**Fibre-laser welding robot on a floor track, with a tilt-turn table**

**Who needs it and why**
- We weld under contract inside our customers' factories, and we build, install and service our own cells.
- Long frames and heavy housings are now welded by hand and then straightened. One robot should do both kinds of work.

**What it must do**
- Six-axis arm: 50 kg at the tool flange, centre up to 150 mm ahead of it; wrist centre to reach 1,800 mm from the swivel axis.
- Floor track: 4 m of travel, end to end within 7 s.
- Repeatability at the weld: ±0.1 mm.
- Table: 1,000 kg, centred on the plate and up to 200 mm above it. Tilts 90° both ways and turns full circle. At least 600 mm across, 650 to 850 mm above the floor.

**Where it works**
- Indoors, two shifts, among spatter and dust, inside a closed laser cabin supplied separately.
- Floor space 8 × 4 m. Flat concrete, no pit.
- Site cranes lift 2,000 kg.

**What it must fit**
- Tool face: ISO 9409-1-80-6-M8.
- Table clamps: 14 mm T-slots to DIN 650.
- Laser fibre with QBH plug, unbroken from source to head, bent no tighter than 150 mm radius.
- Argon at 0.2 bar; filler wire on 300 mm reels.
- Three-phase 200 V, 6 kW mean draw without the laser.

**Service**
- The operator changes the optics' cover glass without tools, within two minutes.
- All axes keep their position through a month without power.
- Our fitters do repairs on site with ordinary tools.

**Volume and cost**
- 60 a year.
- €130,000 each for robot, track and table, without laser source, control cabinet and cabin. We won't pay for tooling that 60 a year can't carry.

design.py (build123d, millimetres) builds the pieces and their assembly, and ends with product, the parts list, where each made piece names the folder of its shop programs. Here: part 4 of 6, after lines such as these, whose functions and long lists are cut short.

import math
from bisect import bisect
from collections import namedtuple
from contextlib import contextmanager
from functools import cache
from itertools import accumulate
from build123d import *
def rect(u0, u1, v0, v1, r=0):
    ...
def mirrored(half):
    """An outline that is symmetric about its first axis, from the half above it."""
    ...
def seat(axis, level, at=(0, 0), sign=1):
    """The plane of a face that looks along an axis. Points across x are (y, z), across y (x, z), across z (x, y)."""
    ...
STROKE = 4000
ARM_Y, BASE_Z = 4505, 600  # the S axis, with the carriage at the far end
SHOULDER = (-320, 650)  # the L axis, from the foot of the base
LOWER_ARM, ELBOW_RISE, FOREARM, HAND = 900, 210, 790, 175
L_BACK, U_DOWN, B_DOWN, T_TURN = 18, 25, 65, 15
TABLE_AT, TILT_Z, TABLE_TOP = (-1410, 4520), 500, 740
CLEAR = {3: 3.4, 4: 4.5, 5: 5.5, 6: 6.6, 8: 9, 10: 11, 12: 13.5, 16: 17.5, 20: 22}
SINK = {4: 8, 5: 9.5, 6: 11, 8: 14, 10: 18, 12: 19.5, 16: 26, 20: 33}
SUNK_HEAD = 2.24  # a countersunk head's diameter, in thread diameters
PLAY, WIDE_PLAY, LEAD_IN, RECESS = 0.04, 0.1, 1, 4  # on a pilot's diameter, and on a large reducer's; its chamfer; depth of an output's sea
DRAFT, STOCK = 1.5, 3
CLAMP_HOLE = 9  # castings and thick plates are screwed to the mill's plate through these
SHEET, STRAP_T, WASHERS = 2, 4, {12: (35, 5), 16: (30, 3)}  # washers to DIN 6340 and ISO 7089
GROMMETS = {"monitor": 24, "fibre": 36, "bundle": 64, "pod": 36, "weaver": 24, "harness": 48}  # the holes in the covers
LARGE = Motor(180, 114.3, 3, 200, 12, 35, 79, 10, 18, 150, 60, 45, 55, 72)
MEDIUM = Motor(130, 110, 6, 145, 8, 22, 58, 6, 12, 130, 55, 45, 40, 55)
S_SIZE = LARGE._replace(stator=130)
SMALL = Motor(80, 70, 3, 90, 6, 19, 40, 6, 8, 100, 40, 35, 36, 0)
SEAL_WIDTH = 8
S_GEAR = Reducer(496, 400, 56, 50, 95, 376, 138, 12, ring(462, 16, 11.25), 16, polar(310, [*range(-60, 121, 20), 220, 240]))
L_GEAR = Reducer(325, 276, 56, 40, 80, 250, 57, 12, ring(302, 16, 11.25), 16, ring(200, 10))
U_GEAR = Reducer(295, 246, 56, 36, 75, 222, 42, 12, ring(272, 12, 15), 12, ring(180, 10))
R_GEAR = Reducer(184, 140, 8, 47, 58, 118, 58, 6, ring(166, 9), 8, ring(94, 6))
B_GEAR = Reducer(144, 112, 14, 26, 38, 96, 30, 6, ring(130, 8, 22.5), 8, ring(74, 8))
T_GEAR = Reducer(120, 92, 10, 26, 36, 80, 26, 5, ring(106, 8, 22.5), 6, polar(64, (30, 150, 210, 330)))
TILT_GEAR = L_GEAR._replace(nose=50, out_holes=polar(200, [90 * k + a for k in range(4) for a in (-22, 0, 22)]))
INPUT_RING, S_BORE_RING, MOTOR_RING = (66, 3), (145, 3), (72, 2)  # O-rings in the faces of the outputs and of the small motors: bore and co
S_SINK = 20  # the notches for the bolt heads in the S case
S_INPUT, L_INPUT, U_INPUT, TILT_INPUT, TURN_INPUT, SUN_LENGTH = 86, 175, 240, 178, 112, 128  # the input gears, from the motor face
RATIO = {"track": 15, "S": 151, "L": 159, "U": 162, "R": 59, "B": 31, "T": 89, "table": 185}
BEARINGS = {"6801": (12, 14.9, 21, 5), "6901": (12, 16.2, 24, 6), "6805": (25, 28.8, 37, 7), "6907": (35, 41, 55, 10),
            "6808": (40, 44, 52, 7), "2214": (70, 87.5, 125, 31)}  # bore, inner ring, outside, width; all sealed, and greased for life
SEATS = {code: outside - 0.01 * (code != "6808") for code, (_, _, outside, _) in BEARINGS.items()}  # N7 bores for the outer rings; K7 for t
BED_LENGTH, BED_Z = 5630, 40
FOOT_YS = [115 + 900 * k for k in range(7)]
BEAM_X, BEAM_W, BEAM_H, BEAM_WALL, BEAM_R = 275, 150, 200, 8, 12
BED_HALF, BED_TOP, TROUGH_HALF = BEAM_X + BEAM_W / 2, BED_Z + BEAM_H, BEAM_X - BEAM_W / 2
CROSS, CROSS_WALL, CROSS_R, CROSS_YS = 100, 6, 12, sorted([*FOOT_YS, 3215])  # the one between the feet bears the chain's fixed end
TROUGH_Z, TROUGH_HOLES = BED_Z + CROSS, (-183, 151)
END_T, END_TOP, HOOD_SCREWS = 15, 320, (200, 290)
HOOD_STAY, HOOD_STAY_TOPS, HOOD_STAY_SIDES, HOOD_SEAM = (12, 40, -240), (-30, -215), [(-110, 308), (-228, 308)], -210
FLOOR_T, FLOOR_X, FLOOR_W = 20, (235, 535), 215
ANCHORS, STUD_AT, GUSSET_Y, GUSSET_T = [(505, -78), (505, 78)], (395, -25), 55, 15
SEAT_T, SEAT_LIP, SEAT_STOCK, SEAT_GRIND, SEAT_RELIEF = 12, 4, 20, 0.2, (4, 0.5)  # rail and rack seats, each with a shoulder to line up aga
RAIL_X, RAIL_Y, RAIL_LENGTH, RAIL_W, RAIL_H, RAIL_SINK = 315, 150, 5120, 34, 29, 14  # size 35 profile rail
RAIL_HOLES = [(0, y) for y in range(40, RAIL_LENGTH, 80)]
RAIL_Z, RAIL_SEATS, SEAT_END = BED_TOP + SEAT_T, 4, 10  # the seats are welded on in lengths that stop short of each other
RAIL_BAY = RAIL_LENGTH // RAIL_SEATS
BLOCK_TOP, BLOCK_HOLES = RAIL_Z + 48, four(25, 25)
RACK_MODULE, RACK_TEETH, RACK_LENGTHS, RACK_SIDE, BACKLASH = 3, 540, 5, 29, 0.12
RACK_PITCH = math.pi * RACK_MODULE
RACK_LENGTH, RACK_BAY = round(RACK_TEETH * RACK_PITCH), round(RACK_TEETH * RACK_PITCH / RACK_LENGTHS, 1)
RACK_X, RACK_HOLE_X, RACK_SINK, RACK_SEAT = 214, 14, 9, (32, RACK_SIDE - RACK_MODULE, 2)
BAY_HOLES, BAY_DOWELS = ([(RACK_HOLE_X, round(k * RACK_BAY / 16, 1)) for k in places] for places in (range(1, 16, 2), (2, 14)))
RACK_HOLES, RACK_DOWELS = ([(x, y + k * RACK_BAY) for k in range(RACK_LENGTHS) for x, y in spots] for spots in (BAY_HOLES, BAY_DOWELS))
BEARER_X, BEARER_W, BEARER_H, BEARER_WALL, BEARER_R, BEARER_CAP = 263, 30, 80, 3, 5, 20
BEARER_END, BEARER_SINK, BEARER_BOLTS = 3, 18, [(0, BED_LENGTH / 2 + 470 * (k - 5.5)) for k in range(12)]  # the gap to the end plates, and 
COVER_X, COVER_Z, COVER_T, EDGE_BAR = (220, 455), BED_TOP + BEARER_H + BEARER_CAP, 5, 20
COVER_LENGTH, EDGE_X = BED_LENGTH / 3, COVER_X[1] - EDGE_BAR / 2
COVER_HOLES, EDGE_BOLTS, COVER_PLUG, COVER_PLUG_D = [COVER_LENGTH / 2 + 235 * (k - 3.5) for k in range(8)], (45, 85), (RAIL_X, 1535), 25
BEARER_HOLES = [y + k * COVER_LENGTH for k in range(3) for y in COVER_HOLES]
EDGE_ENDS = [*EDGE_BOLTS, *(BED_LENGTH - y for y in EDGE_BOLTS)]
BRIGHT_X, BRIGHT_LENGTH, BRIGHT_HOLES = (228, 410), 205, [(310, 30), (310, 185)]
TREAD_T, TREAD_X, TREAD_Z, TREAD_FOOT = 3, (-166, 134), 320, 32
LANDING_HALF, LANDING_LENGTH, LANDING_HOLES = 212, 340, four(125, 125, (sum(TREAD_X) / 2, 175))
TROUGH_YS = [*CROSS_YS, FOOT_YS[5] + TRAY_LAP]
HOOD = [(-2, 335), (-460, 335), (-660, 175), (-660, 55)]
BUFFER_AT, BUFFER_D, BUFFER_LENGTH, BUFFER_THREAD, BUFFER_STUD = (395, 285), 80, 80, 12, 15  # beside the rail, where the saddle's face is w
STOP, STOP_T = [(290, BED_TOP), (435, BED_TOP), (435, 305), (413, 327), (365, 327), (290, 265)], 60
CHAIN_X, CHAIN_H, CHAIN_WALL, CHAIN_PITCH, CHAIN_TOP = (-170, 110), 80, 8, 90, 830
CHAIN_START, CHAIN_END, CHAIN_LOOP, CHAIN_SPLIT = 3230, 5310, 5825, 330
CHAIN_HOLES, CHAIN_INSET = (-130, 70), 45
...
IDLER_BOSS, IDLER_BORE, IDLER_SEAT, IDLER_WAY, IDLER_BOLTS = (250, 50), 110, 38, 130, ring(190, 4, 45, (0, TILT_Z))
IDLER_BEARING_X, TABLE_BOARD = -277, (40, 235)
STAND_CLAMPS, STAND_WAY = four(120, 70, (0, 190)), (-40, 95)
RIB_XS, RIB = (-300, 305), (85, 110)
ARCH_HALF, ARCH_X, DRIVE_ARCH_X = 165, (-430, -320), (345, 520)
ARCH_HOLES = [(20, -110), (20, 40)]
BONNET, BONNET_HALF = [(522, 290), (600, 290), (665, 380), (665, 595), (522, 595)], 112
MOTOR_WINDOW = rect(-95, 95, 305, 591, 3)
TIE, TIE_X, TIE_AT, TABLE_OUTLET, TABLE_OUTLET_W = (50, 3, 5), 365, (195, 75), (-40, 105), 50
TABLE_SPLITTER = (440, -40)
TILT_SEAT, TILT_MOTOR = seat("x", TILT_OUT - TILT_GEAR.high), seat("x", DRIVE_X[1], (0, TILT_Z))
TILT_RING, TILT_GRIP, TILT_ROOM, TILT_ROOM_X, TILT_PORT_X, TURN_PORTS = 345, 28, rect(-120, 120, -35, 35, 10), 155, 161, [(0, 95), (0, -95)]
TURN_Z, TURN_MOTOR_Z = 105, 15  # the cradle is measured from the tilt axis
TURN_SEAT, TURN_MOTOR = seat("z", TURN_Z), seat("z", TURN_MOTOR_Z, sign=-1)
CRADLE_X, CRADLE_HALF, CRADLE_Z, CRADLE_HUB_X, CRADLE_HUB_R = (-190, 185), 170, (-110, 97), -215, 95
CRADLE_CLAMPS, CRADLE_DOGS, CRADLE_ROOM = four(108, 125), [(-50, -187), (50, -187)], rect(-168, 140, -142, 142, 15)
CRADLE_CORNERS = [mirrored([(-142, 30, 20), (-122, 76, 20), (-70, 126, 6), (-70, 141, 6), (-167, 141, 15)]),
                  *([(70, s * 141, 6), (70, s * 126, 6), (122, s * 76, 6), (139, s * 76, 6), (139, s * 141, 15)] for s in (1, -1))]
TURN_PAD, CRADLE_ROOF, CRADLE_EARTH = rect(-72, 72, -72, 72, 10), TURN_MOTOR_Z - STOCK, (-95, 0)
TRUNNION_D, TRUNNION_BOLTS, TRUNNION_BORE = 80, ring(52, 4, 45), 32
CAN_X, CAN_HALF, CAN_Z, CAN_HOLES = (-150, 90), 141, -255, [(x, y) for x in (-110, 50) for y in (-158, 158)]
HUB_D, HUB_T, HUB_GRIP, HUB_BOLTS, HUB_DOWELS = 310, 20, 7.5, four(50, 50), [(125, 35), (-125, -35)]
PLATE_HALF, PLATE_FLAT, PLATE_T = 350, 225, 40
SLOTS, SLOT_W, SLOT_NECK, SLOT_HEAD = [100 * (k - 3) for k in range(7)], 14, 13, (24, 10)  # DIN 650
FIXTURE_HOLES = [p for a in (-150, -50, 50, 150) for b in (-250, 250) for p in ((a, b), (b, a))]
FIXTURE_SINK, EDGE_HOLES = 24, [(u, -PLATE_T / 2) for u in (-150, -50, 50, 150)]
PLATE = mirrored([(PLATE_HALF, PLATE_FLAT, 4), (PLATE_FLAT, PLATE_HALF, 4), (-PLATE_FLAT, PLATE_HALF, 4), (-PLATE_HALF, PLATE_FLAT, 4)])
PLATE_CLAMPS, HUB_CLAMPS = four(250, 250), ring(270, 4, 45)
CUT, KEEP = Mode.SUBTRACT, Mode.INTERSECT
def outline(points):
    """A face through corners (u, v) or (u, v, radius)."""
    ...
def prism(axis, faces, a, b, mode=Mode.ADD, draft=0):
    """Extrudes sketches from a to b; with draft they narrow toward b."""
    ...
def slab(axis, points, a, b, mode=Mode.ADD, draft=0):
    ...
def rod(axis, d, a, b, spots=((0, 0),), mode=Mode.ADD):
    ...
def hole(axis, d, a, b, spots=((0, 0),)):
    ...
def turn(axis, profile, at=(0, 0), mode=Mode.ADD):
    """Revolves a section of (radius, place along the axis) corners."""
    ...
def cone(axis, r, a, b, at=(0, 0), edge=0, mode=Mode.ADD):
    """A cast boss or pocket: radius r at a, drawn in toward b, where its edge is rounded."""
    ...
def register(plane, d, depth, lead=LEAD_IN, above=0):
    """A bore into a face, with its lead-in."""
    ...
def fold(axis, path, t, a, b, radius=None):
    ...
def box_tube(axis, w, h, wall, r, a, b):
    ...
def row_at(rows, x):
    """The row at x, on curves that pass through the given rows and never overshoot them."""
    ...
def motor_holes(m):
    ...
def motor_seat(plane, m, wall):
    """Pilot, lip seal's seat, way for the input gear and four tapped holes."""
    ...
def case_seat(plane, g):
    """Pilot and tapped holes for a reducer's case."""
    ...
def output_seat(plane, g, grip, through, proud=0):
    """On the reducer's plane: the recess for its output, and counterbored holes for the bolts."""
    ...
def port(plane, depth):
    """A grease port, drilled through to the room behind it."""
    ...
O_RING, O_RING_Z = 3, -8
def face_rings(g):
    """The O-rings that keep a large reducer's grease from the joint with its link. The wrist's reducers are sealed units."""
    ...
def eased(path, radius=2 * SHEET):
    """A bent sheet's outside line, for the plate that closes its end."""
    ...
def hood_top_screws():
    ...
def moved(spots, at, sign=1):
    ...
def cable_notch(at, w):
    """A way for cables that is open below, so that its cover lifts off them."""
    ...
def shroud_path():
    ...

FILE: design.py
def make_shroud():
    with BuildPart() as shroud:
        fold("z", shroud_path(), SHEET, *SHROUD_Z)
        hole("y", CLEAR[4], -100, 100, SHROUD_SCREWS)
        slab("x", rect(-30, 30, CAMERA_Z - 42, CAMERA_Z + 42, 5), SHROUD_X[1], SHROUD_X[1] + SHEET, CUT)
        hole("x", GROMMETS["weaver"], SHROUD_X[1], SHROUD_X[1] + SHEET, [WEAVER_LEAD])
    return shroud.part


def make_shroud_lid():
    with BuildPart() as lid:
        slab("z", eased(shroud_path()), 0, SHEET)
        slab("z", rect(BEAM_AT[0] - 42, 0, -42, 42, 30), 0, SHEET, CUT)
    return lid.part


def make_pod():
    """A folded tray over the camera."""
    (front, half), (low, top), back, notch = POD, POD_Z, SHROUD_X[1], 2 * SHEET + 0.5
    with BuildPart() as pod:
        fold("z", [(back, half), (front, half), (front, -half), (back, -half)], SHEET, low + notch, top - notch)
        fold("y", [(back, top), (front, top), (front, low), (back, low)], SHEET, notch - half, half - notch)
        hole("z", GROMMETS["pod"], top, top - SHEET, [POD_INLET])
    return pod.part


def make_mast():
    """One of the two plates that hold the bundle's clamp over the head."""
    (back, front), (low, top), (x, z) = MAST_X, MAST_Z, CLAMP_AT
    with BuildPart() as mast:
        slab("y", [(back, low, 4), (back, top + 25, 30), (x + 22, z + 45, 20), (x - 45, z + 15, 20), (front, top, 30), (front, low, 4)], 0, MAST_T)
        hole("y", CLEAR[5], 0, MAST_T, MAST_SCREWS)
        hole("y", CLEAR[8], 0, MAST_T, [CLAMP_AT])
    return mast.part


# ---- Table
def make_shoe():
    w, d = SHOE
    with BuildPart() as shoe:
        slab("z", rect(-w / 2, w / 2, -d / 2, d / 2, 25), 0, FLOOR_T)
        hole("z", 18, 0, FLOOR_T, SHOE_ANCHORS)
        hole("z", 16, 0, FLOOR_T, SHOE_BOLTS + CHOCK_HOLES)
    return shoe.part


def make_chock():
    w, d, t = CHOCK
    with BuildPart() as chock:
        slab("z", rect(-w / 2, w / 2, 0, d, 8), 0, t)
        hole("z", CLEAR[16], 0, t, CHOCK_HOLES)
        hole("y", 12, 0, d, [(0, t / 2)])
    return chock.part


def make_sole():
    with BuildPart() as sole:
        slab("z", SOLE, FLOOR_T, STAND_Z)
        hole("z", 21, FLOOR_T, STAND_Z, [(x + u, s * (SHOE_Y + v)) for x in SHOES for s in (1, -1) for u, v in SHOE_BOLTS])
        hole("z", 6, STAND_Z, STAND_Z - 16, [(ARCH_X[0] - SHEET - u, y) for u, y in ARCH_HOLES] + [(DRIVE_ARCH_X[1] + SHEET + u, y) for u, y in ARCH_HOLES])
        hole(seat("z", STAND_Z, TABLE_SPLITTER), 6, 0, -16, SPLITTER_HOLES)
        hole("z", 6, STAND_Z, STAND_Z - 16, [SOLE_EARTH])
    return sole.part


def arch(half):
    return [(half, STAND_Z), (half, TILT_Z + half, half), (-half, TILT_Z + half, half), (-half, STAND_Z)]


def upright_blank(span):
    with BuildPart() as blank:
        slab("x", arch(STAND_HALF), *span)
        slab("x", cable_notch(STAND_WAY, 64), *span, CUT)
    return blank.part


def make_idler_upright():
    with BuildPart() as upright:
        add(upright_blank(IDLER_X))
        hole("x", IDLER_WAY, *IDLER_X, [(0, TILT_Z)])
        hole("x", 21, *IDLER_X, IDLER_BOLTS)
    return upright.part


def boss_blank(bore):
    with BuildPart() as blank:
        rod("z", IDLER_BOSS[0], 0, IDLER_BOSS[1])
        hole("z", bore, 0, IDLER_BOSS[1])
    return blank.part


def make_idler_boss():
    """The self-aligning bearing's housing. Its bolts have room in the upright, and are tightened when the cradle hangs on the reducer."""
    with BuildPart() as boss:
        add(boss_blank(IDLER_BORE))
        register(seat("z", 0, sign=-1), SEATS["2214"], IDLER_SEAT)
        hole("z", 16, 0, 32, moved(IDLER_BOLTS, (0, -TILT_Z)))
    return boss.part


def make_drive_upright():
    with BuildPart() as upright:
        add(upright_blank(DRIVE_X))
        output_seat(seat("x", TILT_SEAT.origin.X, (0, TILT_Z)), TILT_GEAR, TILT_GRIP, 50)
        motor_seat(TILT_MOTOR, LARGE, 50)
        hole(seat("x", DRIVE_X[1], TABLE_BOARD), 4.2, 0, -PANEL_T, BOARD_HOLES)
        hole("x", CLAMP_HOLE, *DRIVE_X, STAND_CLAMPS)
    return upright.part


def make_stand_side():
    left, right = IDLER_X[1], DRIVE_X[0]
    with BuildPart() as side:
        slab("y", [(left, STAND_Z), (right, STAND_Z), (right, 400), (right - 15, 400), (right - 15, 150, 170), (left + 15, 150, 170), (left + 15, 400), (left, 400)], -SIDE_T / 2, SIDE_T / 2)
    return side.part


def make_stand_rib():
    with BuildPart() as rib:
        slab("x", [(0, 0), (RIB[0], 0), (RIB[0], 12), (12, RIB[1]), (0, RIB[1])], -GUSSET_T / 2, GUSSET_T / 2)
    return rib.part


def make_tie():
    """Sets the table's distance from the track."""
    with BuildPart() as tie:
        box_tube("x", TIE[0], *TIE, TIE_X, -BED_HALF - TABLE_AT[0])
    return tie.part


def make_arch(span):
    half = ARCH_HALF
    with BuildPart() as cover:
        fold("x", [(half, STAND_Z + 3), (half, TILT_Z + half), (-half, TILT_Z + half), (-half, STAND_Z + 3)], SHEET, *span, half - SHEET)
    return cover.part


def make_arch_end(motor):
    """Closes an arch, and stands on a foot that points along +x."""
    with BuildPart() as end:
        fold("y", [(0, TILT_Z), (0, STAND_Z), (42, STAND_Z)], SHEET, -ARCH_HALF, ARCH_HALF)
        rod("x", 2 * ARCH_HALF, 0, SHEET, [(0, TILT_Z)])
        hole("z", CLEAR[6], STAND_Z, STAND_Z + SHEET, [(SHEET + u, y if motor else -y) for u, y in ARCH_HOLES])
        if motor:
            slab("x", MOTOR_WINDOW, 0, SHEET, CUT)
            slab("x", cable_notch(TABLE_OUTLET, TABLE_OUTLET_W), 0, 50, CUT)
    return end.part


def make_bonnet():
    with BuildPart() as bonnet:
        fold("y", BONNET, SHEET, -BONNET_HALF, BONNET_HALF)
    return bonnet.part


def make_bonnet_side():
    with BuildPart() as side:
        slab("y", eased(BONNET), -SHEET / 2, SHEET / 2)
    return side.part


def cradle_cores():
    """The motor's room under the cradle, and the tilt reducer's seat."""
    face, r, rim = TILT_SEAT.origin.X, TILT_GEAR.pilot / 2 - 4, TILT_RING / 2 + 2
    with BuildPart() as room:
        slab("z", CRADLE_ROOM, CRADLE_Z[0], CRADLE_ROOF)
        for corner in CRADLE_CORNERS:
            slab("z", corner, 0, CRADLE_Z[1] - 32)
        slab("z", CRADLE_ROOM, CRADLE_Z[0], CRADLE_Z[0] - 40, draft=DRAFT)
    with BuildPart() as pilot:
        turn("x", [(0, face - TILT_GEAR.nose + 2), (r, face - TILT_GEAR.nose + 2, 4), (r, face + STOCK), (rim - 0.5, face + STOCK), (rim - 0.5, face + 80), (0, face + 80)])
        slab("y", [(0, -rim), (face + 74, -rim), (face + 79, 0), (face + 74, rim), (0, rim)], -rim, rim, KEEP)
    return room.part, pilot.part


@cache
def cradle_casting():
    face, (low, top), rim = TILT_SEAT.origin.X, CRADLE_Z, TILT_RING / 2 + 2
    with BuildPart() as casting:
        rod("x", TILT_RING, 150, face + STOCK)
        slab("y", [(152, 0), (156.5, rim), (face + 5, rim), (face + 5, -rim), (156.5, -rim)], -rim, rim, KEEP)
        with BuildPart() as dog:
            slab("x", [(-105, -100), (-66, -205, 14), (66, -205, 14), (105, -100)], face - 36, face - 6)
            slab("y", [(face - 35, -90), (face - 7, -90), (face - 10, -210), (face - 32, -210)], -110, 110, KEEP)
        with BuildPart() as hub:
            rod("x", 2 * CRADLE_HUB_R, CRADLE_HUB_X - 6, CRADLE_X[0] + 10)
            slab("y", [(CRADLE_HUB_X - 5, 0), (CRADLE_HUB_X - 3, 100), (0, 100), (0, -100), (CRADLE_HUB_X - 3, -100)], -100, 100, KEEP)
        for end in (low, top):
            slab("z", rect(*CRADLE_X, -CRADLE_HALF, CRADLE_HALF, 28), 0, end, draft=DRAFT)
        cone("z", 149, top - 1, TURN_Z + STOCK)
        cone("z", U_GEAR.pilot / 2 - 3, TURN_Z + STOCK, TURN_Z - U_GEAR.nose + 2, edge=4, mode=CUT)
        for core in cradle_cores():
            add(core, mode=CUT)
    return casting.part


def make_cradle():
    hub = seat("x", CRADLE_HUB_X, sign=-1)
    with BuildPart() as cradle:
        add(cradle_casting())
        slab("z", rect(CRADLE_HUB_X, TILT_SEAT.origin.X, -200, 200), -220, 200, KEEP)
        hole("z", 300, TURN_Z, TURN_Z + 5)
        case_seat(TILT_SEAT, TILT_GEAR)
        slab("x", TILT_ROOM, TILT_ROOM_X, TILT_SEAT.origin.X, CUT)
        for side, at in zip((1, -1), TURN_PORTS):
            port(seat("y", side * TILT_RING / 2, (TILT_PORT_X, 0), side), 60)
            port(seat("z", CRADLE_ROOF, at, -1), 45)
        case_seat(TURN_SEAT, U_GEAR)
        slab("z", TURN_PAD, TURN_MOTOR_Z, 0, CUT)
        motor_seat(TURN_MOTOR, MEDIUM, 40)
        register(hub, TRUNNION_D, 5)
        hole(hub, TRUNNION_BORE, 0, -80)
        hole(hub, 8, -5, -28, TRUNNION_BOLTS)
        hole("z", 6, CRADLE_Z[0], CRADLE_Z[0] + 16, CAN_HOLES)
        hole("z", 6, CRADLE_ROOF, CRADLE_ROOF + 16, [CRADLE_EARTH])
        hole("z", CLAMP_HOLE, 0, CRADLE_Z[1], CRADLE_CLAMPS)
        hole("x", CLAMP_HOLE, TILT_SEAT.origin.X, TILT_SEAT.origin.X - 40, CRADLE_DOGS)
    return cradle.part


def trunnion_profile():
    """Along z from the cradle outward."""
    r, journal, bore = (TRUNNION_D - PLAY) / 2, BEARINGS["2214"][0] / 2, TRUNNION_BORE / 2
    end = CRADLE_HUB_X - IDLER_BEARING_X + 7
    shoulder = end - 2 - BEARINGS["2214"][3]
    return [(bore, 0), (r - 1, 0), (r, 1), (r, shoulder), (journal, shoulder), (journal, end - 1), (journal - 1, end), (bore, end)]


def make_trunnion():
    with BuildPart() as trunnion:
        turn("z", trunnion_profile())
        hole("z", CLEAR[8], 0, trunnion_profile()[-1][1], TRUNNION_BOLTS)
    return trunnion.part


def can_path():
    top = CRADLE_Z[0] - SHEET
    return [(-CAN_HALF - FOOT, top), (-CAN_HALF, top), (-CAN_HALF, CAN_Z + 40), (40 - CAN_HALF, CAN_Z), (CAN_HALF - 40, CAN_Z), (CAN_HALF, CAN_Z + 40), (CAN_HALF, top), (CAN_HALF + FOOT, top)]


def make_motor_can():
    with BuildPart() as can:
        fold("x", can_path(), SHEET, *CAN_X)
        hole("z", CLEAR[6], CRADLE_Z[0], CRADLE_Z[0] - SHEET, CAN_HOLES)
    return can.part


def make_can_end():
    with BuildPart() as end:
        slab("x", eased(can_path()[1:-1]), -SHEET / 2, SHEET / 2)
    return end.part


def hub_profile():
    r, recess = HUB_D / 2, U_GEAR.output / 2
    return [(0, 0), (recess, 0), (recess, 1 - RECESS), (recess + 1, -RECESS), (r - 1, -RECESS), (r, 1 - RECESS), (r, HUB_T - 1), (r - 1, HUB_T), (0, HUB_T)]


def make_table_hub():
    with BuildPart() as hub:
        turn("z", hub_profile())
        hole("z", CLEAR[U_GEAR.out_bolt], 0, HUB_T, U_GEAR.out_holes)
        hole("z", SINK[U_GEAR.out_bolt], HUB_GRIP, HUB_T, U_GEAR.out_holes)
        hole("z", 16, -RECESS, HUB_T, HUB_BOLTS + HUB_DOWELS)
        hole("z", CLAMP_HOLE, -RECESS, HUB_T, HUB_CLAMPS)
    return hub.part


def make_table_plate():
    head, high = SLOT_HEAD
    tee = [(v, -u) for u, v in mirrored([(-1, SLOT_W / 2), (SLOT_NECK, SLOT_W / 2), (SLOT_NECK, head / 2), (SLOT_NECK + high, head / 2)])]
    with BuildPart() as plate:
        slab("z", PLATE, -PLATE_T, 0)
        for axis in "xy":
            prism(axis, [Pos(at, 0) * outline(tee) for at in SLOTS], -PLATE_HALF, PLATE_HALF, CUT)
        hole("z", 16, 0, -PLATE_T, FIXTURE_HOLES + [(0, 0)])
        for at in FIXTURE_HOLES:
            turn("z", [(0, 0), (FIXTURE_SINK / 2, 0), (0, -FIXTURE_SINK / 2)], at, CUT)
        for axis in "xy":
            for side in (-1, 1):
                hole(axis, 12, side * PLATE_HALF, side * (PLATE_HALF - 24), EDGE_HOLES)
        hole("z", 16, -PLATE_T, 16 - PLATE_T, HUB_DOWELS)
        hole("z", CLEAR[16], 0, -PLATE_T, HUB_BOLTS)
        hole("z", SINK[16], 0, -17, HUB_BOLTS)
        hole("z", CLAMP_HOLE, 0, -PLATE_T, PLATE_CLAMPS)
    return plate.part


# ---- Links, in the pose
class Link:
    """A body that moves as one, and the frame in which its pieces are drawn."""

    def __init__(self, body, frame):
        self.body, self.frame = body, frame

    def sub(self, body=None, place=Location()):
        return Link(body or self.body, self.frame * (place.location if isinstance(place, Plane) else place))

    def point(self, *p):
        return [round(v, 3) for v in (self.frame * Pos(*p)).position]

    def way(self, *v):
        return [round(c, 6) for c in (self.frame * Pos(*v)).position - self.frame.position]


X, Y, Z = (1, 0, 0), (0, 1, 0), (0, 0, 1)
BACK, FRONT, FAR, NEAR, UP, DOWN = X, (-1, 0, 0), Y, (0, -1, 0), Z, (0, 0, -1)
HERE, ABOUT = Location(), Rot(0, 0, 180)
track = Link("frame", HERE)
carriage = track.sub("carriage", Pos(0, ARM_Y))
base = carriage.sub(place=Pos(0, 0, BASE_Z))
turret = base.sub("turret")
lower = turret.sub("lower arm", Pos(SHOULDER[0], 0, SHOULDER[1]) * Rot(0, L_BACK, 0))
upper = lower.sub("upper arm", Pos(0, 0, LOWER_ARM) * Rot(0, -L_BACK - U_DOWN, 0))
roll = upper.sub("roll", Pos(-FOREARM, 0, ELBOW_RISE))
bend = roll.sub("bend", Rot(0, -B_DOWN, 0))
head = bend.sub("head", Pos(-HAND, 0, 0) * Rot(0, 90, 0) * Rot(0, 0, T_TURN))
beam = head.sub(place=Pos(*BEAM_AT))
stand = track.sub(place=Pos(*TABLE_AT))
cradle = stand.sub("cradle", Pos(0, 0, TILT_Z))
table = cradle.sub("table")

# ---- Putting it together: each step places copies, and notes their body, their joins and the way they come in
places, bodies, joins, order, screws = {}, {"frame": []}, [], [], {}
bench, hinges, couples, drives, motors, lugs = [order], [], [], [], {}, {}


def place(piece, link, *spots):
    names = []
    for spot in spots or (HERE,):
        places.setdefault(piece, []).append(link.frame * (spot.location if isinstance(spot, Plane) else spot))
        names.append(f"{piece}-{len(places[piece])}")
    bodies.setdefault(link.body, []).extend(names)
    return names


def step(names, link, *moves):
    """moves: (way, travel) from the place outward."""
    if len(moves) == 1:
        bench[-1].append({"put": names, "from": link.way(*moves[0][0]), "travel": moves[0][1]})
    else:
        bench[-1].append({"put": names, "path": [[c * travel for c in link.way(*way)] for way, travel in moves]} if moves else {"put": names})
    return list(names)


def put(piece, link, spots=(), way=None, travel=60, joined=(), by="weld"):
    names = step(place(piece, link, *spots), link, *([(way, travel)] if way else []))
    joins.extend([name, other, by] for name in names for other in joined)
    return names


@contextmanager
def aside(name, link, *moves):
    """What is put inside is built on the bench, and then goes in as one."""
    bench.append([])
    yield
    steps = bench.pop()
    bench[-1].append({"group": name, "steps": steps})
    step(["@" + name], link, *moves)


def screw(link, plane, spots, d, length, kind="Screw", travel=0):
    """Screws whose heads bear on the plane. Those on reducers are class 12.9; those on moving links, set screws too, go in with thread-locker."""
    name = f"{kind} M{d}x{length}"
    screws[name] = {"bought": {"Screw": "ISO4762", "Button screw": "ISO7380", "Sunk screw": "ISO10642", "Bolt": "ISO4017", "Set screw": "ISO4026"}[kind] + f" M{d}x{length}", "finish": "blackened steel"}
    return put(name, link.sub(place=plane), [Pos(*spot) for spot in spots], UP, travel or length + 5)


def set_screw(link, axis, z, floor, d, length):
    """A set screw across a hub, with its tip at that radius."""
    return screw(link, seat(axis, floor + length, (0, z)), [(0, 0)], d, length, "Set screw")


def face_ring(link, plane, size):
    put("O-ring {}x{}".format(*size), link.sub(place=plane), [Pos(0, 0, -0.3 * size[1])], UP, 10)


def bearing(code, inner, outer, plane, way, travel, shaft, housing=None):
    rings = place(f"Bearing {code} inner", inner.sub(place=plane)) + place(f"Bearing {code} outer", inner.sub(outer, plane))
    step(rings, inner, (way, travel))
    joins.extend([ring, other, "press"] for ring, other in zip(rings, (shaft, housing)) if other)


def hinge(name, on, link, axis=Z, span=None):
    hinges.append({"name": name, "type": "hinge", "on": on.body, "moves": link.body, "at": link.point(0, 0, 0), "axis": link.way(*axis), **({"range": span} if span else {})})


def couple(follows, drive, ratio, between, unit=True):
    couples.append({"follows": follows, "drive": drive, "ratio": ratio, "between": between, **({"unit": True} if unit else {})})


def motor(axis, size, m, link, plane, dress, travel, phase=0, grip=0):
    """A servo motor is dressed with its gear on the bench, goes into its seat and is screwed down. Gives its two main copies."""
    case = link.sub(place=plane)
    rotor = case.sub(f"{axis} rotor", Rot(0, 0, phase))
    with aside(f"{axis} motor", case, (UP, travel)):
        parts = [place(f"{size} {part}", rotor if part == "rotor" else case)[0] for part in ("stator", "rotor", "brake", "encoder")]
        step(parts, case)
        if m is SMALL:
            face_ring(case, seat("z", 0, sign=-1), MOTOR_RING)
        dress(rotor, parts[1])
    screw(case, Plane.XY.offset(m.flange), motor_holes(m), m.bolt, grip + {12: 40, 8: 25, 6: 25}[m.bolt], travel=m.stator + m.brake + m.encoder + grip + 25)
    motors[axis] = case, m
    hinge(f"{axis} rotor", link, rotor)
    return parts[:2]


def geared_motor(axis, size, m, link, plane, gear, output, ratio, length):
    """Lip seal, then the motor with the reducer's input gear on its shaft."""
    def dress(rotor, _):
        couple(f"{axis} rotor", axis, ratio, [put(gear, rotor, way=DOWN, travel=m.reach + 5)[0], output])
        set_screw(rotor, "y", 14 - m.reach, m.shaft / 2, 6, 8)
    if axis != "track":
        put(f"Lip seal {m.hub}", link.sub(place=plane), [Pos(0, 0, -m.nose - 3 - SEAL_WIDTH)], UP, 30, [housings[axis]], "press")
    return motor(axis, size, m, link, plane, dress, length + 10)


def reducer(size, g, fixed, plane, output, shaft=None, seal=True):
    """Places a reducer, filled with grease: the case on its plane, the output on the link that it carries, turned with that link."""
    case = fixed.sub(place=plane)
    parts = place(f"{size} reducer case", case) + place(f"{size} reducer output", output) + (place(f"{size} reducer input", shaft) if shaft else [])
    step(parts, case)
    if seal:
        put(f"O-ring {g.pilot}", case, [Pos(0, 0, O_RING_Z)])
        bench[-1][-1]["in_place"] = "opened"
    for rubber, at in face_rings(g):
        face_ring(output, seat("z", g.high, at), rubber)
    return parts


def drive(joint, by, rated, peak, speed, **more):
    drives.append({"joint": joint, "by": by, "rated": rated, "peak": peak, "speed": speed, "brake": True, **more})


housings = {"S": "Turret-1", "L": "Turret-1", "U": "Elbow-1", "tilt": "Drive upright-1", "turn": "Cradle-1"}
SIDES = (HERE, ABOUT)


def below(spots):
    """The same points, seen on a plane that looks down."""
    return [(u, -v) for u, v in spots]


def both(y=0, z=0):
    """Places on the wall side of the track, and turned about on the other."""
    return [Pos(0, y, z) * side for side in SIDES]


def under_block(y):
    return any(abs(y - ARM_Y - block) < 65 for block in SADDLE_YS)


def build_track():
    feet = [spot for y in FOOT_YS for spot in both(y)]
    on_feet = lambda u, v: [tuple((foot * Pos(u, v)).position)[:2] for foot in feet]
    stops = ((ARM_Y + DECK_Y[1] + BUFFER_LENGTH, NEAR), (ARM_Y + DECK_Y[0] - STROKE - BUFFER_LENGTH, FAR))  # the stop blocks' faces, and where they look
    plates = put("Floor plate", track, feet)
    anchors = put("Anchor", track, [Pos(*p, FLOOR_T) for at in ANCHORS for p in on_feet(*at)], UP, 30)
    with aside("bed", track, (UP, 100)):
        beams = put("Beam", track, [Pos(BEAM_X, 0, BED_Z + BEAM_H / 2), Pos(-BEAM_X, BED_LENGTH, BED_Z + BEAM_H / 2) * Rot(180, 0, 0)])
        put("Cross member", track, [Pos(0, y, BED_Z + CROSS / 2) for y in CROSS_YS], UP, 220, beams)
        for y, way in ((-END_T / 2, NEAR), (BED_LENGTH + END_T / 2, FAR)):
            put("End plate", track, [Pos(0, y)], way, 30, beams)
        put("Hood stay", track, [Pos(s * (BED_HALF - HOOD_STAY[0] / 2), 0) for s in (1, -1)], NEAR, 30, ["End plate-1"])
        for k, (s, beam_copy) in enumerate(zip((1, -1), beams)):
            pads = put("Foot", track, feet[k::2], DOWN, 30, [beam_copy])
            gussets = put("Foot gusset", track, [foot * Pos(BED_HALF, GUSSET_Y, BED_Z) for foot in feet[k::2]], (s, 0, 0), 100, [beam_copy])
            joins.extend([gusset, pad, "weld"] for gusset, pad in zip(gussets, pads))
            for n in range(RAIL_SEATS):
                put("Rail seat", track, [Pos(s * RAIL_X, RAIL_Y + RAIL_BAY * (n + k), BED_TOP) * SIDES[k]], UP, 110, [beam_copy])
            put("Stop block", track, [Pos(0, y - way[1] * STOP_T / 2) * SIDES[k] for y, way in stops], UP, 110, [beam_copy])
        bays = [Pos(RACK_X, RACK_Y + k * RACK_BAY, BED_TOP) for k in range(RACK_LENGTHS)]
        seats = put("Rack seat", track, bays, UP, 110, beams[:1])
    # The bed is levelled with shims between feet and floor plates; they are left off
    put("Foot stud", track, [Pos(*p, 85) for p in on_feet(*STUD_AT)], UP, 90)
    put("Foot nut", track, [Pos(*p, BED_Z) for p in on_feet(*STUD_AT)], UP, 55)

    put("Rack", track, [Pos(RACK_X, RACK_Y, RAIL_Z)], UP, 100)
    screw(track, seat("z", RAIL_Z + RACK_SIDE - RACK_SINK, (RACK_X, RACK_Y)), RACK_HOLES, 8, 30)
    for bay, bar in zip(bays, seats):
        put("Dowel 8x30", track, [bay * Pos(*at, SEAT_T - 10) for at in BAY_DOWELS], UP, 45, [bar], "press")
    for s in (1, -1):
        _, *blocks = step(place("Rail", track, Pos(s * RAIL_X, RAIL_Y, RAIL_Z)) + place("Guide block", carriage, *[Pos(s * RAIL_X, y, RAIL_Z) for y in SADDLE_YS]), track, (UP, 100))
        for hidden in (False, True):
            screw(track, seat("z", RAIL_Z + RAIL_H - RAIL_SINK, (s * RAIL_X, RAIL_Y)), [at for at in RAIL_HOLES if under_block(RAIL_Y + at[1]) == hidden], 8, 25)
        bench[-1][-1]["aside"] = {block: [0, -360, 0] for block in blocks}
    for s in (1, -1):  # the bearers stand higher than the tools reach, so they go on when the seats are machined
        with aside(f"bearer {s:+}", track, (UP, 110)):
            bearer = put("Cover bearer", track, [Pos(s * BEARER_X, 0, BED_TOP + BEARER_H / 2)])
            put("Bearer cap", track, [Pos(s * BEARER_X, 0, COVER_Z)], UP, 30, bearer)
        screw(track, seat("z", COVER_Z - (BEARER_SINK - SUNK_HEAD * 8) / 2, (s * BEARER_X, 0)), BEARER_BOLTS, 8, 110, "Sunk screw")
    for y, way in stops:
        put("Buffer", track, [seat("y", y, (s * BUFFER_AT[0], BUFFER_AT[1]), way[1]) for s in (1, -1)], way, BUFFER_STUD + 5)
    put("Saddle", carriage, [spot for y in SADDLE_YS for spot in both(y)], UP, 110)
    screw(carriage, seat("z", SADDLE_NOSE - SADDLE_SINK), [(s * RAIL_X + u, y + v) for s in (1, -1) for y in SADDLE_YS for u, v in BLOCK_HOLES], 8, 35)

    put("Front tread", track, (), UP, 220)
    put("Rear tread", track, (), UP, 220)
    put("Chain tray", track, [Pos(0, 0, TROUGH_Z)], UP, 220)
    put("Rear tray", track, [Pos(0, 0, TROUGH_Z)], UP, 220)
    screw(track, seat("z", TROUGH_Z + TREAD_T), [(x, y) for x in TROUGH_HOLES for y in TROUGH_YS], 6, 12)
    rivet_nuts(track, seat("z", TROUGH_Z + TREAD_T), [(x, CHAIN_START + CHAIN_INSET) for x in CHAIN_HOLES], 6, "Chain tray-1")
    rivet_nuts(track, seat("z", TREAD_Z), LANDING_HOLES, 6, "Front tread-1")
    put("Landing", track, [Pos(0, 0, TREAD_Z)], UP, 30)
    screw(track, seat("z", TREAD_Z + TREAD_T), LANDING_HOLES, 6, 12, "Button screw")
    top = seat("z", COVER_Z + COVER_T)
    for s, over in ((1, HERE), (-1, Rot(0, 180, 0))):
        near, middle, far = (Pos(0, (k + 0.5) * COVER_LENGTH, COVER_Z + COVER_T / 2) * over for k in range(3))
        with aside(f"covers {s:+}", track, (UP, 100)):
            put("Edge bar", track, [Pos(s * EDGE_X, 0, COVER_Z)])
            ends = put("End cover", track, [near, far * Rot(180, 0, 0)], UP, 30)
            put("Rail cover", track, [middle], UP, 30)
            screw(track, top, [(s * EDGE_X, y) for y in BEARER_HOLES], 5, 12, "Button screw")
            screw(track, top, [(s * EDGE_X, y) for y in EDGE_ENDS], 8, 20)
            for cover, y in zip(ends, (COVER_PLUG[1], BED_LENGTH - COVER_PLUG[1])):
                put("Cover plug", track, [Pos(s * COVER_PLUG[0], y, COVER_Z + COVER_T)], UP, 15, [cover], "snap")
        screw(track, top, [(s * BEARER_X, y) for y in BEARER_HOLES], 8, 16, "Button screw")
        put("Kick plate", track, [Pos(0, 0, COVER_Z + COVER_T + SHEET / 2) * over], UP, 20)
        screw(track, top.offset(SHEET), [(s * x, y) for x, y in BRIGHT_HOLES], 5, 8, "Button screw")
    with aside("hood", track, (NEAR, 260)):
        hood = put("Hood", track)
        for s in (1, -1):
            put("Hood side", track, [Pos(s * (BED_HALF + SHEET / 2), 0)], (s, 0, 0), 20, hood)
    for s in (1, -1):
        screw(track, seat("x", s * (BED_HALF + SHEET), sign=s), [(y, s * z) for y, z in [*((-END_T / 2, z) for z in HOOD_SCREWS), *HOOD_STAY_SIDES]], 6, 12, "Button screw")
    screw(track, seat("z", HOOD[0][1]), hood_top_screws(), 6, 12, "Button screw")
    with aside("duct", track, (BACK, 250)):
        duct = put("Floor duct", track)
        for y, s in zip(DUCT_Y, (-1, 1)):
            put("Duct side", track, [Pos(0, y + s * SHEET / 2)], (0, s, 0), 20, duct)
        for at in DUCT_PLUGS:
            socket(track, seat("x", DUCT[0][0], at), *duct)
        for at in DUCT_HOSES:
            bulkhead("Hose", track, seat("x", DUCT[0][0], at))
        grommet("fibre", track, seat("x", DUCT[0][0], DUCT_FIBRE))
    screw(track, seat("x", BED_HALF + SHEET), DUCT_SCREWS, 6, 12, "Button screw", 250)
    earth("bed", track, seat("x", BED_HALF, BED_EARTH), -90)
    return plates + anchors


def splitter(link, plane, length=16):
    put("Splitter", link.sub(place=plane), (), UP, 150)
    screw(link, plane.offset(4), SPLITTER_HOLES, 6, length, travel=100)


def rivet_nuts(link, plane, spots, d, wall):
    put(f"Rivet nut M{d}", link.sub(place=plane), [Pos(*spot) for spot in spots], UP, 20, [wall], "crimp")


def earth(name, link, plane, angle, length=12):
    """A ring lug under a screw of its own, on a spot that is scraped bare."""
    lugs[name] = link.sub(place=plane.location * Rot(0, 0, angle))
    put("Earth lug", lugs[name], (), UP, 20)
    screw(lugs[name], Plane.XY.offset(1), [(0, 0)], 6, length)


def socket(link, plane, wall):
    rivet_nuts(link, plane, SOCKET_HOLES, 4, wall)
    put("Socket", link.sub(place=plane), (), UP, 30)
    screw(link, plane.offset(4), SOCKET_HOLES, 4, 14)


def grommet(cable, link, plane):
    put(f"Grommet {GROMMETS[cable]}", link.sub(place=plane), (), UP, 15)


def bulkhead(name, link, plane):
    put(f"{name} fitting", link.sub(place=plane), (), UP, 20)
    put(f"{name} nut", link.sub(place=plane), [Pos(0, 0, -SHEET)], DOWN, 15)


def hose_post(link):
    put("Hose post", link, (), UP, 30)
    screw(link, seat("z", POST_T), HOSE_POST_HOLES, 8, 20)
    put("Hose clamp", link, [Pos(0, 0, CLAMP_Z)], BACK, 20)
    screw(link, seat("x", CLAMP_BLOCK[0]), [(y, CLAMP_Z) for y in CLAMP_SCREWS], 6, 85)


def backup_board(link, plane, wall):
    """plane: the floor of the standoffs' holes."""
    put("Standoff", link.sub(place=plane), [Pos(*p) for p in BOARD_HOLES], UP, 20, wall, "press")
    put("Backup board", link.sub(place=plane.offset(PANEL_T + BOARD_RISE)), (), UP, 20)
    screw(link, plane.offset(PANEL_T + BOARD_RISE + BOARD_T), BOARD_HOLES, 3, 8)


def washered(link, plane, spots, d, length):
    put(f"Washer M{d}", link.sub(place=plane), [Pos(*at) for at in spots], UP, 10)
    screw(link, plane.offset(WASHERS[d][1]), spots, d, length, "Bolt")


def jack(link, level):
    """A chock on that level, whose bolt pushes along -y."""
    put("Chock", link, [Pos(0, 0, level)], UP, 30)
    washered(link, seat("z", level + CHOCK[2]), CHOCK_HOLES, 16, 45)
    screw(link, seat("y", 100 - JACK_GAP, (0, level + CHOCK[2] / 2)), [(0, 0)], 12, 100, "Bolt")


def nuts(link, level, spots, welded_to=()):
    """M5 nuts under the holes of a cover."""
    put("Nut M5", link, [seat("z", level, at, -1) for at in spots], DOWN, 10, welded_to)

def build_carriage():
    low = DECK_Z - DECK_T
    with aside("carriage", carriage, (UP, 230)):
        deck = put("Deck", carriage)
        walls = put("Cross wall", carriage, [Pos(WALL_XS[0], 0)], UP, 30, deck) + put("Window wall", carriage, [Pos(WALL_XS[1], 0)], UP, 30, deck)
        walls += put("Pedestal wall", carriage, [Pos(0, s * WALL_Y) for s in (1, -1)], UP, 130, deck)
        walls += put("Pedestal gusset", carriage, (), UP, 130, deck)
        put("Pedestal top", base, (), UP, 30, walls)
        put("Pinion guard", carriage, (), DOWN, 30)
        screw(carriage, seat("z", low - SHEET, sign=-1), below(GUARD_HOLES), 6, 12, "Button screw")
        put("Felt wiper", carriage, [Pos(*WIPER_AT, PINION_Z)], DOWN, 40, put("Lubricator", carriage, [Pos(*WIPER_AT, DECK_Z)], UP, 210), "press")
        distributor = seat("z", low, DISTRIBUTOR_AT, -1)
        put("Distributor", carriage, [distributor], DOWN, 20)
        screw(carriage, distributor.offset(DISTRIBUTOR[2]), DISTRIBUTOR_HOLES, 5, 35)
        for clip in [Plane((-DECK_HALF, y, OIL_Z), NEAR, FRONT) for y in SIDE_CLIPS] + [Plane((x, DECK_Y[0], OIL_Z), BACK, NEAR) for x in END_CLIPS]:
            put("Pipe clip", carriage.sub(place=clip), (), UP, 20)
            screw(carriage, clip.offset(4), [(0, -CLIP_SCREW)], 5, 12)
    screw(carriage, seat("z", SADDLE_BOLT_SEAT), DECK_BOLTS, 16, 50)
    for s in (1, -1):
        put("Skirt", carriage, [Pos(s * (DECK_HALF - SKIRT_T / 2), y) for y in SKIRT_YS], (s, 0, 0), 30)
        screw(carriage, seat("x", s * DECK_HALF, sign=s), [(y + u, s * z) for y in SKIRT_YS for u, z in SKIRT_HOLES], 10, 40)

    gearbox = carriage.sub(place=Pos(*PINION_AT, GEARBOX_Z))
    pinion = gearbox.sub("pinion")
    put("Mesh plate", gearbox, (), UP, 30)
    washered(gearbox, Plane.XY, MESH_BOLTS, 12, 45)
    jack(carriage.sub(place=Pos(*JACK_AT) * Rot(0, 0, 90)), DECK_Z)
    with aside("track gearbox", gearbox, (UP, 230)):
        _, output = step(place("Gearbox case", gearbox) + place("Gearbox output", pinion), gearbox)
        wheel = pinion.sub(place=Pos(0, 0, PINION_Z - GEARBOX_Z))
        put("Track pinion", wheel, (), DOWN, 60)
        set_screw(wheel, "y", TRACK_PINION.screw[1], PINION_BORE / 2, 8, 10)
    screw(gearbox, seat("z", GEARBOX_FLANGE), GEARBOX_HOLES, 10, 30)
    hinge("pinion", carriage, pinion)
    couple("pinion", "track", -360 / (PINION_TEETH * RACK_PITCH), ["Track pinion-1", "Rack-1"], False)
    by = geared_motor("track", "Medium", MEDIUM, gearbox, seat("z", GEARBOX_HIGH), "Gearbox sun", output, RATIO["track"], SUN_LENGTH)
    couples[-1]["drive"] = "pinion"
    drive("track", by, 3300, 9000, 750)

    put("Chain post", carriage, (), UP, 30)
    screw(carriage, seat("z", DECK_Z + POST_T), POST_HOLES, 8, 20)
    step(place("Chain lower run", track) + place("Chain upper run", track.sub(carriage.body)), track)
    bench[-1][-1]["in_place"] = "threaded"
    screw(track, seat("z", TROUGH_Z + TREAD_T + CHAIN_WALL), [(x, CHAIN_START + CHAIN_INSET) for x in CHAIN_HOLES], 6, 20)
    screw(carriage, seat("z", CHAIN_TOP - CHAIN_H + CHAIN_WALL), [(x, CHAIN_END - ARM_Y + CHAIN_INSET) for x in CHAIN_HOLES], 6, 16)
    with aside("drive box", carriage, (UP, 460)):
        put("Drive box", carriage)
        walls = ((BOX[0][0], 1), (BOX[-1][0], -1))
        for name, y, way, tabs in (("Box front", BOX_Y[0] - SHEET, NEAR, BOX_TABS[:2]), ("Box back", BOX_Y[1], FAR, BOX_TABS[2:])):
            with aside(name, carriage, (way, 30)):
                end = put(name, carriage, [Pos(0, y)])
                for x, s in walls:
                    put("Cover tab", carriage, [seat("x", x - s * SHEET, at, s) for at in tabs], (s, 0, 0), 20, end)
        for x, s in walls:
            screw(carriage, seat("x", x, sign=s), [(y, s * z) for y, z in BOX_TABS], 6, 12, "Button screw")
        button = carriage.sub(place=Pos(*STOP_BUTTON_AT, BOX_TOP))
        step(place("Stop switch", button) + place("Stop knob", button), button, (UP, 55))
        put("Stop nut", button, [Pos(0, 0, -SHEET)], DOWN, 60)
    screw(carriage, seat("z", DECK_Z + SHEET), BOX_HOLES, 6, 12, "Button screw")

    with aside("panel", carriage, (UP, 60)):
        panel = put("Plug panel", carriage)
        backup_board(carriage, seat("x", PANEL_X, BOARD_AT), panel)
        for at in SOCKET_AT:
            socket(carriage, seat("x", PANEL_X, at, -1), *panel)
    screw(carriage, seat("z", DECK_Z + PANEL_T), PANEL_HOLES, 6, 12)
    earth("deck", carriage, seat("z", DECK_Z, DECK_EARTH), 90)
    hose_post(carriage.sub(place=Pos(*DECK_POST, DECK_Z)))


def grease(link, inlet, outlet):
    """The plug comes out while grease is pumped in, so that the seals bear no pressure."""
    put("Grease nipple", link.sub(place=inlet), (), UP, 15)
    put("Grease plug", link.sub(place=outlet), (), UP, 15)


def build_arm():
    put("Dowel 12x50", base, [Pos(*p, -20) for p in BASE_DOWELS], UP, 30, ["Pedestal top-1"], "press")
    with aside("base", base, (UP, 60)):
        put(f"Lip seal {S_SEAL[0]}", base, [seat("z", BASE_FLOOR[1] - 1, sign=-1)], UP, 100, put("Base", base), "press")  # its lip looks up, to the grease
    screw(base, seat("z", BASE_BOLT_SEAT), BASE_BOLTS, 20, 65)
    with aside("S reducer", base, (UP, 70)):
        _, output = reducer("S", S_GEAR, base, S_SEAT, turret.sub(place=S_SEAT))
    screw(base, S_SEAT.offset(S_GEAR.flange - S_SINK), S_GEAR.case_holes, 12, 55)
    with aside("plug box", carriage, (UP, 440)):
        box = put("Plug box", carriage)
        box += put("Plug box back", carriage, (), FAR, 20, box)
        put("Plug box end", carriage, [Pos(PLUG_BOX_X[1], 0)], BACK, 20, box)
    screw(carriage, seat("z", DECK_Z + SHEET), PLUG_BOX_HOLES, 6, 12, "Button screw")
    rivet_nuts(carriage, seat("y", PLUG_BOX_Y[0], sign=-1), PLUG_LID_SCREWS, 4, "Plug box-1")
    put("Plug box lid", carriage, [Pos(0, PLUG_BOX_Y[0])], NEAR, 20)
    screw(carriage, seat("y", PLUG_BOX_Y[0] - SHEET, sign=-1), PLUG_LID_SCREWS, 4, 10, "Button screw")
    with aside("turret", turret, (UP, 200)):
        put("Centre tube", turret, (), DOWN, 50, put("Turret", turret), "press")
    put("Grease nipple", base, [seat("y", S_NIPPLE_AT[0], (0, S_NIPPLE_AT[1]))], FAR, 15)
    put("Grease plug", turret, [seat("z", S_VENT_Z, S_VENT)], UP, 15)
    screw(turret, seat("z", DISC_SEAT), S_GEAR.out_holes, 16, 50)
    hinge("S", carriage, turret, Z, [-180, 180])
    drive("S", geared_motor("S", "S", S_SIZE, turret, S_MOTOR, "S input gear", output, RATIO["S"], S_INPUT), 2800, 7000, 150)

    splitter(turret, seat("z", S_MOTOR_Z, TURRET_SPLITTER))
    earth("turret", turret, seat("z", S_MOTOR_Z, TURRET_EARTH), 90)
    hose_post(turret.sub(place=Pos(*TURRET_POST, S_MOTOR_Z) * ABOUT))

    hub = seat("y", L_SEAT_Y)
    with aside("L reducer", turret, (FAR, 70)):
        _, output = reducer("L", L_GEAR, turret, L_SEAT, lower.sub(place=hub))
    screw(turret, L_SEAT.offset(L_GEAR.flange), L_GEAR.case_holes, 12, 65)
    drive("L", geared_motor("L", "L", LARGE, turret, Plane(L_MOTOR.origin, DOWN, NEAR), "L input gear", output, RATIO["L"], L_INPUT), 4300, 10500, 150)
    grease(turret, *(seat("y", L_MOTOR_Y, at, -1) for at in (L_NIPPLE, L_VENT)))
    put("Lower arm", lower, (), FAR, 30)
    screw(lower, hub.offset(L_GEAR.high + HUB_WEB - 3), L_GEAR.out_holes, 16, 60)
    put("Core plug", lower, [seat("y", row_at(ARM_ROWS, z)[3] + 5, (x, z), -1) for x, z in CORE_HOLES], NEAR, 30, ["Lower arm-1"], "press")
    hinge("L", turret, lower, NEAR, [-90 + L_BACK, 135 + L_BACK])

    hub = seat("y", U_SEAT_Y, (0, LOWER_ARM))
    with aside("elbow", upper, (NEAR, 30)):
        put("Elbow", upper)
        with aside("U reducer", upper, (FAR, 70)):
            _, output = reducer("U", U_GEAR, upper, U_SEAT, lower.sub(place=hub))
        screw(upper, U_SEAT.offset(U_GEAR.flange), U_GEAR.case_holes, 12, 60)
    screw(lower, hub.offset(U_GEAR.high + HUB_WEB - 3), U_GEAR.out_holes, 12, 50)
    drive("U", geared_motor("U", "Medium", MEDIUM, upper, Plane(U_MOTOR.origin, FRONT, NEAR), "U input gear", output, RATIO["U"], U_INPUT), 1490, 3700, 150)
    grease(upper, *(seat("y", U_MOTOR_Y, at, -1) for at in (U_NIPPLE, U_VENT)))
    # With the dress pack on, the controller holds U short of the place where cowl and sleeve would pinch the hoses
    hinge("U", lower, upper, FAR, [-158 + L_BACK + U_DOWN, 235 + L_BACK + U_DOWN])


def key(tube, shaft, which):
    put("Key", tube, [Plane((shaft.d / 2, 0, shaft.start - shaft.keys[which]), Z, X)], X, 10, [f"{tube.body}-1"], "press")


def tube_wheel(name, tube, shaft, wheel, wheel_x, travel=0):
    """The key and the spur wheel on a drive tube's rear end."""
    key(tube, shaft, 0)
    gear = tube.sub(place=Pos(0, 0, shaft.start - wheel_x))
    put(f"{name} wheel", gear, (), DOWN, 50)
    screw(gear, seat("y", shaft.d / 2 + 8, (0, wheel.screw[1])), [(0, 0)], 5, 8, "Set screw", travel)
    hinge(f"{name} tube", upper, tube)
    couple(f"{name} rotor", f"{name} tube", WHEEL_TEETH / MOTOR_TEETH, [f"{name} pinion-1", f"{name} wheel-1"], False)


def plugs(link, *planes):
    for plane in planes:
        put("Grease plug", link.sub(place=plane), (), UP, 15)


def mitre(link, *moves):
    """A bevel gear on the flat of a shaft; the link's z points from the apex to the hub."""
    gear = step(place("Mitre gear", link), link, *(moves or [(DOWN, 25)]))[0]
    set_screw(link, "x", 22, T_SHAFT.d / 2 - FLAT, 4, 6)
    return gear


def build_wrist():
    put("Dowel 8x50", upper, [seat("x", ELBOW_X + 15, at, -1) for at in CASE_DOWELS], FRONT, 25, ["Elbow-1"], "press")
    put("Motor plate", upper, (), FRONT, 50)
    put("Motor spacer", upper, [T_MOTOR], BACK, 300)
    by = {}

    def pinion(name, gear):
        def dress(rotor, _):
            put(f"{name} pinion", rotor, (), DOWN, 45)
            set_screw(rotor, "y", gear.screw[1], SMALL.shaft / 2, 5, 8)
        return dress

    def t_shaft(rotor, shaft):
        along = upper.sub(rotor.body, seat("x", 0, AXIS))
        coupling = put("Coupling", along, (), DOWN, 40, [shaft], "clamp")
        put("T shaft", upper.sub(rotor.body), [seat("x", T_SHAFT.start, AXIS, -1)], FRONT, 40, coupling, "clamp")

    by["T"] = motor("T", "Small", SMALL, upper, T_MOTOR, t_shaft, 760, grip=SPACER_T)
    for name, plane, gear in (("R", R_MOTOR, R_PINION), ("B", B_MOTOR, B_PINION)):
        by[name] = motor(name, "Small", SMALL, upper, plane, pinion(name, gear), 300, 180 / MOTOR_TEETH)
    bearing("6805", upper.sub("B tube"), upper.body, seat("x", CASE_X, AXIS), FRONT, 660, "B tube-1", "Motor plate-1")
    b_tube, r_tube = (upper.sub(f"{name} tube", seat("x", shaft.start, AXIS, -1)) for name, shaft in (("B", B_TUBE), ("R", R_TUBE)))
    with aside("B tube", b_tube, (UP, 660)):
        put("B tube", b_tube)
        tube_wheel("B", b_tube, B_TUBE, B_WHEEL, B_WHEEL_X)
    with aside("forearm", upper, (FRONT, 660)):
        put("Gear case", upper)
        with aside("R tube", upper, (FRONT, 50)):
            put(f"Lip seal {TUBE_SEAL[0]}", r_tube, (), DOWN, 10, put("R tube", r_tube), "press")
            bearing("6808", upper.sub("R tube"), upper.body, seat("x", ROOT_X + RECESS, AXIS), BACK, 50, "R tube-1")
        put("Bearing retainer", upper, [seat("x", ROOT_X + RECESS, AXIS, -1)], FRONT, 370)
        tube_wheel("R", r_tube, R_TUBE, R_WHEEL, R_WHEEL_X, 80)
        put("Forearm", upper, (), FRONT, 370)
        screw(upper, seat("x", CASE_X - 9, AXIS), ROOT_BOLTS, 8, 75)
        grease(upper, seat("y", -CASE_HALF[0], CASE_NIPPLE, -1), seat("z", ELBOW_RISE - CASE_HALF[1], CASE_DRAIN, -1))
    screw(upper, seat("x", ROOT_X + 11, sign=-1), [(y, -z) for y, z in CASE_BOLTS], 10, 100)

    key(r_tube, R_TUBE, 1)
    fixed = roll.sub(upper.body, R_SEAT)
    parts = place("R reducer case", roll, R_SEAT) + place("R reducer output", fixed) + place("R reducer input", fixed.sub(r_tube.body))
    step(parts, roll, (FRONT, 290))
    screw(fixed, seat("z", 3, sign=-1), R_GEAR.out_holes, 8, 70)
    couple("R tube", "R", RATIO["R"], [parts[2], parts[0]])
    hinge("R", upper, roll, FRONT, [-360, 360])
    drive("R", by["R"], 185, 520, 250)

    middle, inner = roll.sub(b_tube.body, seat("x", 0)), roll.sub("T rotor", seat("x", 0))
    key(b_tube, B_TUBE, 1)
    with aside("wrist", roll, (FRONT, 220)):
        put("Wrist body", roll)
        with aside("bevel pinion", roll, (BACK, 190)):
            put("Bevel pinion", middle)
            bearing("6801", inner, b_tube.body, Plane.XY.offset(34), DOWN, 10, None, "Bevel pinion-1")
            for k in range(2):
                bearing("6907", middle, roll.body, Plane.XY.offset(B_BEARING_X + k * BEARINGS["6907"][3]), UP, 30, "Bevel pinion-1", "Wrist body-1")
            put("Circlip", middle, [Pos(0, 0, PINION_SEAT_X)], UP, 10, ["Bevel pinion-1"], "snap")
        put("Bearing sleeve", roll, [seat("x", 0)], BACK, 140)
        screw(roll, seat("x", BUSH_X + BUSH_FLANGE[1]), BUSH_HOLES, 4, 14)
    screw(roll, seat("x", ROLL_X - ROLL_FLANGE, sign=-1), R_GEAR.case_holes, 6, 30)
    first = mitre(inner, (DOWN, 19), (BACK, 90))
    plugs(roll, *(seat("z", s * (WRIST_NOSE[0][1] - 1), NOSE_PORT, s) for s in (1, -1)))

    shaft = roll.sub("B input", B_SEAT)
    with aside("B reducer", roll, (FAR, 45)):
        parts = reducer("B", B_GEAR, roll, B_SEAT, bend.sub(place=B_SEAT), shaft, False)
        wheel = roll.sub(shaft.body, seat("y", 0))
        put("Bevel wheel", wheel, (), DOWN, 25)
        set_screw(wheel, "x", 29, B_STUB / 2 - FLAT, 4, 6)
    screw(roll, B_SEAT.offset(B_GEAR.flange), B_GEAR.case_holes, 6, 40)
    hinge("B input", roll, shaft)
    couple("B input", "B", RATIO["B"], [parts[2], parts[1]])
    couple("B tube", "B input", 2, ["Bevel pinion-1", "Bevel wheel-1"])
    hinge("B", roll, bend, FAR, [-125 + B_DOWN, 125 + B_DOWN])
    drive("B", by["B"], 190, 490, 250, **{"with": "R"})
    bearing("6907", bend, roll.body, seat("y", WRIST_SIDE), NEAR, 20, "Gear cheek-1", "Wrist body-1")

    shaft, flange = bend.sub("T input", T_SEAT), head.sub(place=seat("z", FLANGE_T + T_GEAR.high, sign=-1))
    with aside("yoke", bend, (FRONT, 60)):
        put("Yoke", bend)
        plugs(bend, *(seat("z", s * YOKE_HALF, YOKE_PORT, s) for s in (1, -1)))
        with aside("T reducer", bend, (FRONT, 45)):
            parts = reducer("T", T_GEAR, bend, T_SEAT, flange, shaft, False)
            last = mitre(bend.sub(shaft.body, seat("x", CROSS_X, sign=-1)))
        screw(bend, T_SEAT.offset(T_GEAR.flange), T_GEAR.case_holes, 5, 35)
        put("Dowel 8x18", bend, [seat("y", YOKE_HALF - 9, at) for at in DOME_DOWELS], FAR, 20, ["Yoke-1"], "press")
    put("Round cheek", bend, (), FAR, 40)
    screw(bend, seat("y", DOME_BOLT_SEAT), DOME_BOLTS, 8, 35)
    screw(bend, B_SEAT.offset(B_GEAR.high + 13), B_GEAR.out_holes, 8, 25)
    hinge("T input", bend, shaft)
    couple("T input", "T", RATIO["T"], [parts[2], parts[1]])

    mitres = []
    with aside("gear cheek", bend, (NEAR, 70)):
        put("Gear cheek", bend)
        plugs(bend, *(seat("z", s * CHEEK[2][1], at, s) for s, at in zip((1, -1), CHEEK_PORTS)))
        for k, at in enumerate(CROSS_AT, 1):
            cross = bend.sub(f"cross shaft {k}", seat("y", 0, at, -1).location * Rot(0, 0, 90 + 180 / IDLER_TEETH * (k - 1)))
            for z, way in ((MITRE[2], DOWN), (-CHEEK_FLOOR - BEARINGS["6901"][3], UP)):
                bearing("6901", cross, bend.body, Plane.XY.offset(z), way, 30, f"Cross shaft-{k}", "Gear cheek-1")
            put("Cross shaft", cross, [Pos(0, 0, -CROSS_SHAFT[0])], UP, 90)
            mitres.append(mitre(cross))
            idler = cross.sub(place=Pos(0, 0, -CHEEK_FLOOR))
            put("Idler gear", idler, (), UP, 40)
            set_screw(idler, "x", IDLER.screw[1], T_SHAFT.d / 2 - FLAT, 5, 8)
            hinge(cross.body, bend, cross)
        put("Cheek lid", bend, (), NEAR, 25)
        screw(bend, seat("y", LID_Y, sign=-1), LID_SCREWS, 5, 35)
    screw(bend, seat("y", LID_Y, sign=-1), CHEEK_BOLTS, 8, 60)
    couple("cross shaft 2", "T input", 1, [mitres[1], last])
    couple("cross shaft 1", "cross shaft 2", -1, ["Idler gear-1", "Idler gear-2"], False)
    couple("T rotor", "cross shaft 1", 1, [first, mitres[0]])
    put("Dowel 6x16", head, [Pos(*T_DOWEL, FLANGE_T - 8)], DOWN, 20, [parts[1]], "press")
    put("Tool flange", head, (), DOWN, 20)
    screw(head, seat("z", 7, sign=-1), T_GEAR.out_holes, 6, 20)
    hinge("T", bend, head, DOWN, [-360 + T_TURN, 360 + T_TURN])
    drive("T", by["T"], 120, 200, 250, **{"with": "B"})  # T's motor turns with R as well as with B
